**81-place freezer box for cryovials**

**Who needs it and why**
- Research and clinical labs store capped sample vials in racks in -80 °C freezers. They carry a box to the bench, take out one vial with gloved fingers, and put the box back.
- Labs colour-code by project, so the box is sold in five colours.

**What it must fit**
- Vials: body up to 12.5 mm, cap up to 13.5 mm, 48 to 49 mm high, about 4 g full. A place must be 12.7 to 13.8 mm clear.
- Places in 9 x 9, to match inventory software.
- Rack bay: 135 x 135 mm, 55 mm high.

**Use**
- At least 7 mm of a 48 mm vial stands clear of the open box's walls.
- The lid and whatever locates the vials go on one way only. Place 1 can be found by eye.
- The lid comes off with 10 N or less, and stays on when a full box is knocked onto its side.
- Six full boxes may stand on one: 30 N, with no load on the vials.
- A thumb may press on the vial places with 50 N.
- Empty mass 150 g or less.

**Environment and cleaning**
- Down to -90 °C in storage; autoclaved empty and open at 121 °C.
- Washed, or wiped with 70% ethanol or dilute bleach. It comes apart by hand, and every place drains.

**Business**
- 100,000 a year over all colours.
- Works cost of 1.50 euros or less, without tooling.
- The maker is a plastics moulder. The tool budget rules out side-moving tool parts, and packing staff have about 15 seconds to put a box together.

# The design

**Nine vials across a 135 mm bay**

The bay sets the width. I take 133 mm outside, which leaves 1 mm a side for frost and a crooked push, and 53 mm in height, which leaves 2 mm. The lid's skirt, its play and the tray's wall all come out of that width. With 1.2 mm walls the tray is 126.6 mm wide inside at its floor. Nine places with 13 mm cells then fit at 14.2 mm pitch (8 x 14.2 + 13 = 126.6), and two 13.5 mm caps stand 0.7 mm apart.

Thicker walls would cost mass too. The shells of tray and lid weigh about 73 g at 1.2 mm. At 2 mm they would add 49 g and take the box from 125 g to about 174 g, over the limit.

In height, the floor's top is 1.6 mm up and the lid's ceiling 51.8 mm, so 50.2 mm is clear. A 49 mm vial can rise 1.2 mm and cannot leave its place.

**Keeping a vial upright**

One option is a tray with dividers alone. With draft, a square cell is 13.5 mm wide at 30 mm height. A 12.5 mm vial could move 0.5 mm toward a side there and 0.7 mm toward a corner, and its cap further still. The other option is a perforated plate over an empty tray. The tips would then wander on the floor, and the plate would span 126 mm on webs 1.1 mm wide.

I use both. Dividers that end 25 mm above the bench hold the vial's lower half, and a plate at 30 mm has round 13.1 mm holes, which limit movement there to 0.3 mm a side. A 0.5 mm lead-in guides the tip into the hole.

The outer row decides the plate's edge. Its holes reach 63.35 mm from the middle and the tray's wall stands at 63.64 mm, so no web fits between them. The 32 outer holes therefore open toward the edge, and 32 fingers stand between them. All but one end about 0.46 mm short of the wall. The other 49 holes are closed. A vial can move 0.4 mm toward an open side, 0.5 mm beside the one short finger, and in the four corner places, where the plate is cut away, about 0.8 mm into the tray's corner.

**Carrying a thumb on a thin plate**

The plate is 1.5 mm thick and needs support close under a thumb. The dividers rise at 59 of their 64 crossings as cross-shaped posts up to the plate. The outer posts run on under the fingers. A post's top is a cross about 6.2 mm wide with 0.7 mm arms, some 8 mm², so 50 N gives about 6 MPa.

At the four crossings round the middle hole the plate has its own legs. Their ends reach 4 mm into the corners of the middle cell as pegs. The pegs measure 13.8 mm across in a 13.4 mm cell, so each wall bends them 0.2 mm inward. That centres the plate and holds it without a catch. The 5 mm between plate and dividers gives the legs length to bend.

The legs are not there to carry the thumb. Each has a shoulder over the divider of only some 0.6 mm², and one that took all 50 N would see about 80 MPa and be crushed. A larger shoulder would stiffen the leg. So the shoulders hang 0.2 mm clear, and at each of these four crossings the tray has two arms of a post, on the sides away from the middle hole. An arm's top has 2.0 mm², so one crossing that took the whole thumb would see 50 / 4.0 = 12.5 MPa.

At the last crossing the plate has a pin where the tray lacks a post. With the plate turned wrongly, the 5 mm pin lands on a post and the plate stands high. A tick engraved beside place 1 shows where to count from.

The pin does nothing on a plate laid upside down, which would lie loose on the posts with its legs up. A guard rib on the tray's wall therefore rises 5 mm above the posts, and one finger ends 2.6 mm shorter to pass it. In every other position, either way up, a full finger lands on the rib, and an upside-down plate stands crooked. Its finger then lies 1.6 mm over the rib, and still about 1.1 mm if the plate is pushed to the far wall.

**A lid for use at -80 °C**

A moulded hinge or a snap would have to flex far while cold and brittle. A separate latch would add a piece and a fitting step, which the cost aim and the 15 seconds do not allow. I choose a slip lid that reaches 15.5 mm down over the tray. The tray's lower 26 mm stay bare for the hand.

A skirt that was tight all round would be at the mercy of shrinkage. Instead it has 0.32 mm of play a side at the rim, and seven low ribs rub on the rim with 0.35 mm interference. The tray's wall thins from 1.2 to 0.9 mm there, so the rim springs. Ramps of 12 degrees lead the ribs on, and meet the rim 4.6 mm before the lid is seated.

An eighth rib is the key. It enters a notch in the tray's wall beside place 1. In a wrong position it lands on the rim 5 mm early, before the other ribs touch if the lid is centred. That side of the box then stands 58 mm high and will not enter a 55 mm bay. A bar engraved in the lid's top points to the key's corner, so that nobody has to turn the lid to find the notch.

**Stacking past the vials**

The seven wall ribs and four diagonal corner ribs end in stops that rest on the tray's rim. Four feet under the tray stand over the corners of the lid below, close to its corner ribs. If each corner rib took a quarter of 30 N on about 1.2 mm² of rim, the stress would be 6 MPa. The feet are 0.4 mm high, which also keeps the floor's drains off the bench.

**One plastic for all three pieces**

PP bears the autoclave, ethanol and bleach, and a freezer grade is tougher in the cold, though still brittle at -90 °C. A clear polycarbonate lid is tempting, but it shrinks less. Over 100 K the difference is about 130 x 100 x 0.000035 = 0.46 mm, or 0.23 mm a side, which is two thirds of the grip. With PP throughout, the fits shrink together. Only the tray is coloured, so one plate and one lid serve all five colours.

**Three tools that open straight**

At 100,000 a year and 1.50 euros, injection moulding is the only route I see. Machined or printed cells cost too much, and a thermoformed sheet cannot form thin dividers. Without side-moving tool parts, every feature must draw in one direction.

- **Tray:** the core forms all the cells. With 0.5 degrees of draft the dividers go from 1.2 mm at the floor to 0.8 mm at the top, the posts to 0.7 mm and the guard rib to 0.6 mm. The key notch is open at the rim. The sprue sits under the middle cell and is drilled out as that cell's drain, the only machining.
- **Plate:** it parts under the hole chamfers, with 1 degree of draft below them. A runner along one edge feeds eight fingers.
- **Lid:** it is gated in the middle of its top. The longest flow, to a corner of the skirt, is about 120 mm, or 100 wall thicknesses. The ribs only get lower toward the mouth, so they draw. The gate's pip is trimmed flush in a shallow dimple.

**Putting it together**

Nothing is bought in. The mouldings settle for a day. Then the tray is set down, the plate is laid in with its tick at the notch and pressed in the middle, and the lid is turned to the notch and pressed to its stops.

**Check against the brief**

- **Rack bay:** met, 133 x 133 x 53 mm over skirt and feet, in 135 x 135 x 55 mm.
- **Places:** met, 9 x 9, with 13.1 mm holes over cells 13.0 mm wide at the floor, within the 12.7 to 13.8 mm asked.
- **Vial above the wall:** met, 1.6 + 48 - 41.5 = 8.1 mm, against at least 7 mm.
- **One way only, place 1 visible:** met. A turned plate lands on its pin, an upside-down one on the guard rib with at least 1.1 mm of a finger, and a turned lid on its key. Places are not numbered and must be counted from the tick.
- **Lid force 10 N or less, and staying on:** the force is missed in the cold by estimate, and staying on is to be tested. I estimate 7 to 8 N warm. Each 0.1% of unequal shrinkage changes the interference by 0.065 mm a side, so a bad batch could be loose or exceed 10 N. The estimate also leaves out the cold: PP is about twice as stiff at -80 °C, which would make it some 15 N and a miss. The ribs' interference must come down, and the grip be worked out again both warm and cold.
- **Stack of 30 N:** to be tested. The corner stops see about 6 MPa and 1.2 mm is left over a 49 mm vial, but each foot presses on the lid's top just beside a rib, where it may creep; that sag has to be worked out against the 1.2 mm.
- **Thumb of 50 N:** to be tested. The key pin's 1.8 mm end sees about 20 MPa, and the two post arms at one crossing beside the middle hole 50 / 4.0 = 12.5 MPa if they take it all. A thumb right over a leg could bend the plate by the 0.2 mm that the shoulder hangs clear, and load that shoulder too; if the plate's bend, still to be calculated, closes the gap, the shoulders must hang higher.
- **Mass:** met, about 125 g of the 150 g allowed (tray 85, plate 6, lid 34).
- **Temperature and cleaning agents:** 121 °C and the agents are met by the choice of PP, which melts at about 160 °C, if the box is autoclaved in its three pieces; missed if it is only opened, as pegs left sprung in the tray at 121 °C would relax and lose their hold. Would the buyer accept that the plate is always taken out first? The cold is not shown: drops at -90 °C are to be tested, and a grade that cracks must be replaced.
- **Apart by hand, draining:** it comes into three pieces without tools. Each cell has a 3 mm drain; how fast it empties on a flat bench is to be tested.
- **Cost:** not costed; material, machine time, drilling and packing must be priced against 1.50 euros before release. One plastic, three straight-opening tools and no fasteners serve it.
- **Packing in 15 seconds:** to be timed.

Weak spots: the grip falls as PP relaxes, so whether an aged lid survives the knock stays open, and the ribs must be resized if it does not. A full tray weighs about 4 N, so the box is to be carried by its tray. The lid does not seal; the vial caps do. An iced vial can lift the plate, which is then held down with a finger. An upright 13.5 mm cap clears the lid's wall ribs, and the rim where they bend it in, by about 0.2 mm or less; a leaning one can touch them or its neighbour. If trials show that it stops the lid, the ribs must be shallower.

design.py (build123d, millimetres) builds the pieces and their assembly, and ends with product, the parts list, where each made piece names the folder of its shop programs. Its other words: bodies: what moves as one, the first standing still; joints: a tree, each at 0 in the pose drawn; after: joints that move first; holds_by: the pair that keeps a setting, or hand, or load; lifted: off the floor for this move; flexible: thin and springy; stops: copies that meet at the end of a range; order: each copy with the way it comes from, and how far; show: about six seconds of the product at work; comes_out: pulls right out; bends: pressed aside as the other moves; yearly: how many are made in a year; spec: the ratings, loads, sizes and flows of such a product.

FILE: design.py
"""81-place cryo box: a base with dividers, a hole plate and a slip lid, all moulded in PP."""
from math import atan, degrees, radians, sqrt, tan

from build123d import *


# Closed box: cryobox for a freezer rack's bay of 135 to 140, over 50 clear inside
BOX_W, BOX_H = 133, 53
WALL = 1.2  # walls, floor and lid top
DRAFT = 0.5  # degrees a side
EDGE_R = 1.2  # round the base's floor and the lid's top
SPREAD = 2 * tan(radians(DRAFT))  # gain in width for each mm of height

# Places: cryovial holes, 12.7 to 13.8 clear, 9 x 9 at 14.2; place 1 lies at -x, +y of base and plate
PLACES, PITCH = 9, 14.2
HOLE_D = 13.1
CELL, CELL_R, ROOT_R = 13, 0.5, 0.3  # a cell at its floor
SPAN = (PLACES - 1) * PITCH

# Base: heights from the soles of its feet; a 48 cryovial stands 8 above the rim
BASE_H, DIVIDER_H, SEAT_H = 41.5, 25, 30
FOOT_D, FOOT_H, FOOT_SPAN = 5, 0.4, 121  # four feet keep the drains open, and stack over the lid's corners
FLOOR_H = FOOT_H + WALL
BASE_W = SPAN + CELL + 2 * WALL - SPREAD * WALL
RIM_W = BASE_W + SPREAD * (BASE_H - FOOT_H)
RIM_T, RIM_LEAD_W, RIM_LEAD_H = 0.9, 0.4, 1  # the wall thins to the rim, which springs and clears 13.5 caps
CELL_TOP = CELL + SPREAD * (DIVIDER_H - FLOOR_H)
POST_W, POST_TAPER = 8, 10  # the dividers rise to the plate at their crossings
REST_END = 62  # and under its fingers, this far from the middle
ARMS_W, LEG_ROOM = 11, 16  # round the middle hole the posts are wider, but open for the plate's legs
GUARD_TOP, GUARD_END, GUARD_Y = SEAT_H + 5, 61, PITCH / 2  # a rib on the wall at +x, against a plate laid upside down
DRAIN_D = 3
NOTCH_W, NOTCH_H, NOTCH_R, NOTCH_TAPER = 3.2, 5.5, 1, 3  # in the wall beside place 1, for the lid's key

# Hole plate
PLATE_W, PLATE_T = 126.4, 1.5
FINGER_W, FINGER_R = 6.2, 0.7
FINGER_CUT = 2.6  # one finger is shorter by this, to pass the base's guard rib
MOUTH, PLATE_DRAFT = 0.5, 1  # lead-in of holes and outline, and their draft below it
TICK_L, TICK_W, TICK_H = 3, 0.8, 0.3  # the places are counted from this mark at place 1; no numerals
LEG_T, LEG_R = 1.2, 0.8  # four legs, a pair on each side of the middle hole
PAIR_W, PAIR_GAP = 15, 5.5
LEG_H = SEAT_H - DIVIDER_H
LEG_PLAY = 0.2  # between the legs' shoulders and the dividers, so that the posts carry a thumb
PEG_H, PEG_LEAD_W, PEG_LEAD_H = 4, 0.4, 1.2  # the legs' ends, in the corners of the middle cell
PEG_GRIP = 0.2  # interference on both walls of a corner
BORE_TAPER, GAP_TAPER = 4, 10  # the legs fall back from the hole by more than they spring into it
PIN_AT = (-1.5 * PITCH, PITCH / 2)  # a pin stands in for one post, so that the plate seats one way only
PIN_D, PIN_TAPER = 2.5, 4

# Lid: depths from its top face
LID_H, LID_R = 27, 2.5
LID_W = BOX_W - SPREAD * LID_H
CEILING_R, SKIRT_LEAD = 0.6, 0.5
STOP_H = BOX_H - BASE_H  # the ribs rest on the base's rim here
RIB_W, RIB_DEPTH = 2, 1.3  # two on each wall, clear of 13.5 caps
GRIP_H, RAMP = 14.5, 12  # they run on as low ribs that rub on the rim, and ramp into the wall at this angle
LID_GRIP = 0.35  # interference a side, of which 0.2% of unequal shrinkage takes 0.13
KEY_H = 5  # the rib at place 1 is longer; on a lid that is turned wrongly it lands before the others grip
CORNER_W, CORNER_DEPTH = 2.5, 4  # diagonal ribs
DIMPLE_D, DIMPLE_H, PIP_D = 6, 0.3, 3  # gate mark
MARK_L, MARK_W = 8, 1.5  # a bar as deep as the dimple points to the key and place 1

ON_FLOOR = (Align.CENTER, Align.CENTER, Align.MIN)


def block(width, radius, start, end, edge=0, angle=DRAFT):
    """A square block that has its sizes and a rounded edge at z = start, and widens by the angle up to z = end."""
    with BuildPart() as part:
        with BuildSketch(Plane.XY.offset(start)):
            RectangleRounded(width, width, radius)
        extrude(amount=end - start)
        draft(part.faces().sort_by(Axis.Z)[1:-1], Plane.XY.offset(start), -angle)
        if edge:
            fillet(part.edges().group_by(Axis.Z)[0], edge)
    return part.part


def base_outside():
    with BuildPart() as base:
        add(block(BASE_W, CELL_R + WALL, FOOT_H, BASE_H, EDGE_R))
        with GridLocations(FOOT_SPAN, FOOT_SPAN, 2, 2):
            Cone(FOOT_D / 2 - FOOT_H, FOOT_D / 2, FOOT_H, align=ON_FLOOR)
    return base.part


def make_base():
    flare = DRAFT + degrees(atan((WALL - RIM_T) / (BASE_H - DIVIDER_H)))
    with BuildPart() as base:
        add(base_outside())
        # room for the caps above the dividers, with a lead-in at the rim
        add(block(SPAN + CELL_TOP, CELL_R + (CELL_TOP - CELL) / 2, DIVIDER_H, BASE_H, angle=flare), mode=Mode.SUBTRACT)
        rim = base.faces().sort_by(Axis.Z)[-1]
        chamfer(rim.inner_wires()[0].edges(), RIM_LEAD_W, RIM_LEAD_H, reference=rim)
        # posts under the plate's lands and fingers, which the cells trim to the dividers' thickness
        with BuildSketch(Plane.XY.offset(DIVIDER_H)):
            with GridLocations(PITCH, PITCH, PLACES - 1, PLACES - 1):
                Rectangle(POST_W, POST_W)
            with PolarLocations(REST_END, 4), GridLocations(0, PITCH, 1, PLACES - 1):
                Rectangle(PITCH, POST_W, align=(Align.MAX, Align.CENTER))
            # round the middle hole two arms of each post stay, clear of the plate's legs; its pin replaces one post
            with GridLocations(PITCH, PITCH, 2, 2):
                Rectangle(ARMS_W, ARMS_W)
            Rectangle(LEG_ROOM, LEG_ROOM, mode=Mode.SUBTRACT)
            with Locations(PIN_AT):
                Rectangle(PITCH, PITCH, mode=Mode.SUBTRACT)
        extrude(amount=LEG_H, taper=POST_TAPER)
        # guard rib, which only the plate's short finger passes; the cells trim it too
        with BuildSketch(Plane.XY.offset(DIVIDER_H)), Locations((GUARD_END, GUARD_Y)):
            Rectangle(BASE_W / 2 - GUARD_END, WALL, align=(Align.MIN, Align.CENTER))
        extrude(amount=GUARD_TOP - DIVIDER_H, taper=DRAFT)
        # cells, each with its drain; the dividers between them show through the walls as eight lines
        cell = block(CELL, CELL_R, FLOOR_H, GUARD_TOP, ROOT_R)
        with GridLocations(PITCH, PITCH, PLACES, PLACES):
            add(cell, mode=Mode.SUBTRACT)
            Cylinder(DRAIN_D / 2, FLOOR_H, align=ON_FLOOR, mode=Mode.SUBTRACT)
        # key notch, round at its root
        with BuildSketch(Plane.YZ) as notch:
            with Locations((SPAN / 2, BASE_H - NOTCH_H / 2)):
                Trapezoid(NOTCH_W, NOTCH_H, 90 - NOTCH_TAPER, rotation=180)
            fillet(notch.vertices().group_by(Axis.Y)[0], NOTCH_R)
        extrude(amount=-BOX_W, mode=Mode.SUBTRACT)
    return base.part


def legs():
    """Four blades under the plate. Their shoulders hang clear of the dividers; their pegs spring into the middle cell."""
    pegs_w, length, shoulder = CELL_TOP + 2 * PEG_GRIP, LEG_H + PEG_H, LEG_H - LEG_PLAY
    with BuildPart() as part:
        with BuildSketch():
            RectangleRounded(pegs_w + SPREAD * shoulder, PAIR_W, LEG_R)
        extrude(amount=-shoulder, taper=DRAFT)
        with BuildSketch(Plane.XY.offset(-shoulder)):
            RectangleRounded(pegs_w, pegs_w, LEG_R)
        extrude(amount=shoulder - length, taper=DRAFT)
        tip = part.faces().sort_by(Axis.Z)[0]
        chamfer(tip.edges(), PEG_LEAD_W, PEG_LEAD_H, reference=tip)
        # the middle hole widens between them, and two slots part them
        with BuildSketch():
            Circle(HOLE_D / 2 + SPREAD * PLATE_T)
        extrude(amount=-length, taper=-BORE_TAPER, mode=Mode.SUBTRACT)
        for plane, gap, taper in ((Plane.XZ, pegs_w - 2 * LEG_T, DRAFT), (Plane.YZ, PAIR_GAP, GAP_TAPER)):
            with BuildSketch(plane):
                Trapezoid(gap + 2 * length * tan(radians(taper)), length, 90 - taper, align=(Align.CENTER, Align.MAX))
            extrude(amount=PAIR_W, both=True, mode=Mode.SUBTRACT)
    return part.part


def make_hole_plate():
    margin = (PLATE_W - SPAN) / 2
    with BuildPart() as plate:
        with BuildSketch() as sheet:
            Rectangle(PLATE_W, PLATE_W)
            with GridLocations(PITCH, PITCH, PLACES, PLACES):
                Circle(HOLE_D / 2, mode=Mode.SUBTRACT)
            # the outer holes open toward the edge and leave flared fingers; the corners are cut away
            with PolarLocations(PLATE_W / 2, 4), GridLocations(0, PITCH, 1, PLACES):
                Rectangle(2 * margin, PITCH - FINGER_W, mode=Mode.SUBTRACT)
            with GridLocations(PLATE_W, PLATE_W, 2, 2):
                Rectangle(2 * margin, 2 * margin, mode=Mode.SUBTRACT)
            # the short finger
            with Locations((PLATE_W / 2, GUARD_Y)):
                Rectangle(2 * FINGER_CUT, PITCH, mode=Mode.SUBTRACT)
            tips = [v for v in sheet.vertices() if max(abs(v.X), abs(v.Y)) > (PLATE_W - margin) / 2]
            fillet(tips, FINGER_R)
        extrude(amount=PLATE_T)
        draft(plate.faces().sort_by(Axis.Z)[1:-1], Plane.XY.offset(PLATE_T - MOUTH), -PLATE_DRAFT)
        chamfer(plate.faces().sort_by(Axis.Z)[-1].edges(), MOUTH)
        # the mark at place 1, the legs and the key pin
        with Locations(((PITCH - SPAN) / 2, (SPAN - PITCH) / 2, PLATE_T)):
            Box(TICK_L, TICK_W, 2 * TICK_H, rotation=(0, 0, -45), mode=Mode.SUBTRACT)
        add(legs())
        with BuildSketch(), Locations(PIN_AT):
            Circle(PIN_D / 2)
        extrude(amount=-LEG_H, taper=PIN_TAPER)
    return plate.part


def lid_outside():
    with BuildPart() as lid:
        add(block(LID_W, LID_R, 0, LID_H, EDGE_R))
        # the gate's pip, trimmed flush, in its dimple
        Cone(DIMPLE_D / 2, DIMPLE_D / 2 - DIMPLE_H, DIMPLE_H, align=ON_FLOOR, mode=Mode.SUBTRACT)
        Cylinder(PIP_D / 2, DIMPLE_H, align=ON_FLOOR)
        # the mark at the key's corner
        with Locations(((PITCH - SPAN) / 2, (PITCH - SPAN) / 2, 0)):
            Box(MARK_L, MARK_W, 2 * DIMPLE_H, rotation=(0, 0, 45), mode=Mode.SUBTRACT)
    return lid.part


def rib(*outline):
    """A rib that stands on the lid's ceiling, from its outline in x and z."""
    with BuildPart() as part:
        with BuildSketch(Plane.XZ):
            Polygon(*outline, align=None)
        extrude(amount=RIB_W / 2, both=True)
        draft(part.faces().filter_by(Axis.Y), Plane.XY.offset(WALL), DRAFT)
    return part.part


def make_lid():
    inside = (LID_W + SPREAD * WALL) / 2 - WALL
    root, crest, grip = inside + WALL / 2, inside - RIB_DEPTH, RIM_W / 2 - LID_GRIP
    ramp_end, key_end = GRIP_H + (root - grip) / tan(radians(RAMP)), STOP_H + KEY_H
    wall_rib = rib((root, WALL), (root, ramp_end), (grip, GRIP_H), (grip, STOP_H), (crest + SPREAD * STOP_H / 2, STOP_H), (crest, WALL))
    key = rib((root, WALL), (root, key_end), (crest + SPREAD * key_end / 2, key_end), (crest, WALL))
    with BuildPart() as lid:
        add(lid_outside())
        add(block(2 * inside, LID_R - WALL, WALL, LID_H, CEILING_R), mode=Mode.SUBTRACT)
        chamfer(lid.faces().sort_by(Axis.Z)[-1].inner_wires()[0].edges(), SKIRT_LEAD)
        # two ribs on each wall: the key, and seven that stop and grip
        first, *others = (Rot(Z=turn) * Pos(Y=side * SPAN / 2) for turn in (180, 270, 0, 90) for side in (1, -1))
        add([first * key, *(place * wall_rib for place in others)])
        # corner ribs
        with BuildSketch(Plane.XY.offset(WALL)):
            with PolarLocations(inside * sqrt(2) - CORNER_DEPTH, 4, 45):
                Rectangle(CORNER_DEPTH - WALL / 4, CORNER_W, align=(Align.MIN, Align.CENTER))
        extrude(amount=STOP_H - WALL, taper=DRAFT)
    return lid.part


MID, PLATE_Y = BOX_W / 2, BOX_H - SEAT_H

if __name__ == "__main__":
    assembly = Compound(children=[
        Location((0, BOX_H, MID), (90, 0, 0)) * make_base(),  # Base-1
        Location((0, PLATE_Y, MID), (90, 0, 0)) * make_hole_plate(),  # Hole plate-1
        Location((0, 0, MID), (-90, 0, 0)) * make_lid(),  # Lid-1
    ])

OUT, LID_TRAVEL, PLATE_TRAVEL = [0, -1, 0], 80, 35
BASE_SIDE = [BASE_W / 2, BOX_H - DIVIDER_H / 2, MID]
BASE_END = [BASE_W / 2, BOX_H - DIVIDER_H / 2, MID - SPAN / 2]  # at the mouth of the rack's bay
SKIRT_EDGE = [(BOX_W - WALL) / 2, LID_H, MID]
PLATE_WEB = [1.5 * PITCH, PLATE_Y - PLATE_T / 2, MID]
ONE_PLACE = [PITCH, PLATE_Y - PLATE_T, MID]
LID_FIT, PLATE_FIT = ["Lid-1", "Base-1"], ["Hole plate-1", "Base-1"]
# Weights in N, and friction as [travel from the seat, N].
BOX_N, LID_N, PLATE_N, VIAL_N = 1.22, 0.33, 0.06, 0.04
RIB_END = GRIP_H - STOP_H
RIB_FREE = round(RIB_END + LID_GRIP / tan(radians(RAMP)), 1)
LID_OFF = [[0, 7.3], [RIB_END, 4.4], [RIB_END + 0.2, 1.1], [RIB_FREE, 0], [LID_TRAVEL, 0]]
LID_ON = [[0, 7.3], [RIB_END - 0.2, 4.5], [RIB_END, 8.1], [RIB_FREE, 0], [LID_TRAVEL, 0]]
PLATE_RUB = [[0, 1.8], [PEG_H - PEG_LEAD_H, 0.7], [PEG_H, 0], [PLATE_TRAVEL, 0]]
VIAL_RUB = [[0, 0], [SEAT_H, 0]]
SHELF_N = round(0.4 * (BOX_N + PLACES**2 * VIAL_N), 1)  # a full box slides on its shelf


def pull(rub, weight):
    return [[travel, round(force + weight, 2)] for travel, force in rub]


def push(rub, weight):
    return pull(rub[::-1], -weight)


product = {
    "name": "81-place cryo box",
    "yearly": 100000,
    "pieces": {
        "Base": {"folder": "base", "material": "PP", "finish": "translucent #00c040 plastic"},
        # only the plate's legs and the webs round them spring
        "Hole plate": {"folder": "hole_plate", "material": "PP", "finish": "translucent white plastic", "flexible": True},
        # a thin shell: at the ribs its skirt springs outward, and the base's rim springs further inward
        "Lid": {"folder": "lid", "material": "PP", "finish": "milky clear plastic", "flexible": True},
    },
    "bodies": {"base": ["Base-1"], "plate": ["Hole plate-1"], "lid": ["Lid-1"]},
    "joints": [
        {"name": "lid", "type": "slide", "on": "base", "moves": "lid", "at": [0, 0, MID], "axis": OUT,
         "range": [0, LID_TRAVEL], "comes_out": True, "lifted": True, "holds_by": LID_FIT},
        {"name": "plate", "type": "slide", "on": "base", "moves": "plate", "at": [0, PLATE_Y, MID], "axis": OUT,
         "range": [0, PLATE_TRAVEL], "after": {"lid": LID_TRAVEL}, "comes_out": True, "lifted": True, "holds_by": PLATE_FIT},
    ],
    "bends": [PLATE_FIT, LID_FIT],
    "stops": [{"joint": "lid", "at": 0, "between": LID_FIT}, {"joint": "plate", "at": 0, "between": PLATE_FIT}],
    "order": [
        {"put": ["Base-1"]},
        {"put": ["Hole plate-1"], "from": OUT, "travel": PLATE_TRAVEL},
        {"put": ["Lid-1"], "from": OUT, "travel": LID_H},
    ],
    "show": [
        {"move": {"lid": LID_TRAVEL}, "seconds": 1.8},
        {"move": {"plate": PLATE_TRAVEL}, "seconds": 1.2},
        {"move": {"plate": 0}, "seconds": 1.2},
        {"move": {"lid": 0}, "seconds": 1.8},
    ],
    "spec": {
        "size": [BOX_W, BOX_H, BOX_W],
        "grams": 125,
        "mates": [["Hole plate-1", "cryovial hole"], ["Base-1", "cryovial hole"], ["Base-1", "cryobox"]],
        "wetted": ["Base-1", "Hole plate-1", "Lid-1"],  # by frost and cleaning; the sample stays in its tube
        "meets": ["water", "ethanol", "bleach", "autoclave"],
        "range_c": [-90, 121],
        "loads": [
            {"on": "Lid-1", "newtons": 30, "way": [0, 1, 0]},  # a stack of full boxes
            {"on": "Hole plate-1", "newtons": 50, "way": [0, 1, 0]},  # a thumb
        ],
        "acts": [
            {"act": "box from rack", "mate": "cryobox bay", "grip": "Base-1", "at": BASE_END,
             "by": ["friction on the shelf"], "curve": [[0, SHELF_N], [BOX_W, SHELF_N]], "source": "worked"},
            {"act": "lift", "mate": "bench", "grip": "Base-1", "at": BASE_SIDE,
             "by": ["weight"], "curve": [[0, BOX_N], [BOX_W, BOX_N]], "source": "worked"},
            {"act": "slip lid off", "joint": "lid", "from": 0, "to": LID_TRAVEL, "grip": "Lid-1", "at": SKIRT_EDGE,
             "hold": "Base-1", "by": [LID_FIT], "curve": pull(LID_OFF, LID_N), "source": "worked"},
            {"act": "tube into hole", "mate": "cryovial", "at": ONE_PLACE,
             "hold": "Base-1", "by": ["weight"], "curve": pull(VIAL_RUB, -VIAL_N), "source": "worked"},
            {"act": "tube from hole", "mate": "cryovial", "at": ONE_PLACE,
             "hold": "Base-1", "by": ["weight"], "curve": pull(VIAL_RUB, VIAL_N), "source": "worked"},
            {"act": "hole plate out", "joint": "plate", "from": 0, "to": PLATE_TRAVEL, "grip": "Hole plate-1", "at": PLATE_WEB,
             "hold": "Base-1", "by": [PLATE_FIT], "curve": pull(PLATE_RUB, PLATE_N), "source": "worked"},
            {"act": "hole plate in", "joint": "plate", "from": PLATE_TRAVEL, "to": 0, "grip": "Hole plate-1", "at": PLATE_WEB,
             "hold": "Base-1", "by": [PLATE_FIT], "curve": push(PLATE_RUB, PLATE_N), "source": "worked"},
            {"act": "slip lid on", "joint": "lid", "from": LID_TRAVEL, "to": 0, "grip": "Lid-1", "at": SKIRT_EDGE,
             "hold": "Base-1", "by": [LID_FIT], "curve": push(LID_ON, LID_N), "source": "worked"},
        ],
    },
}
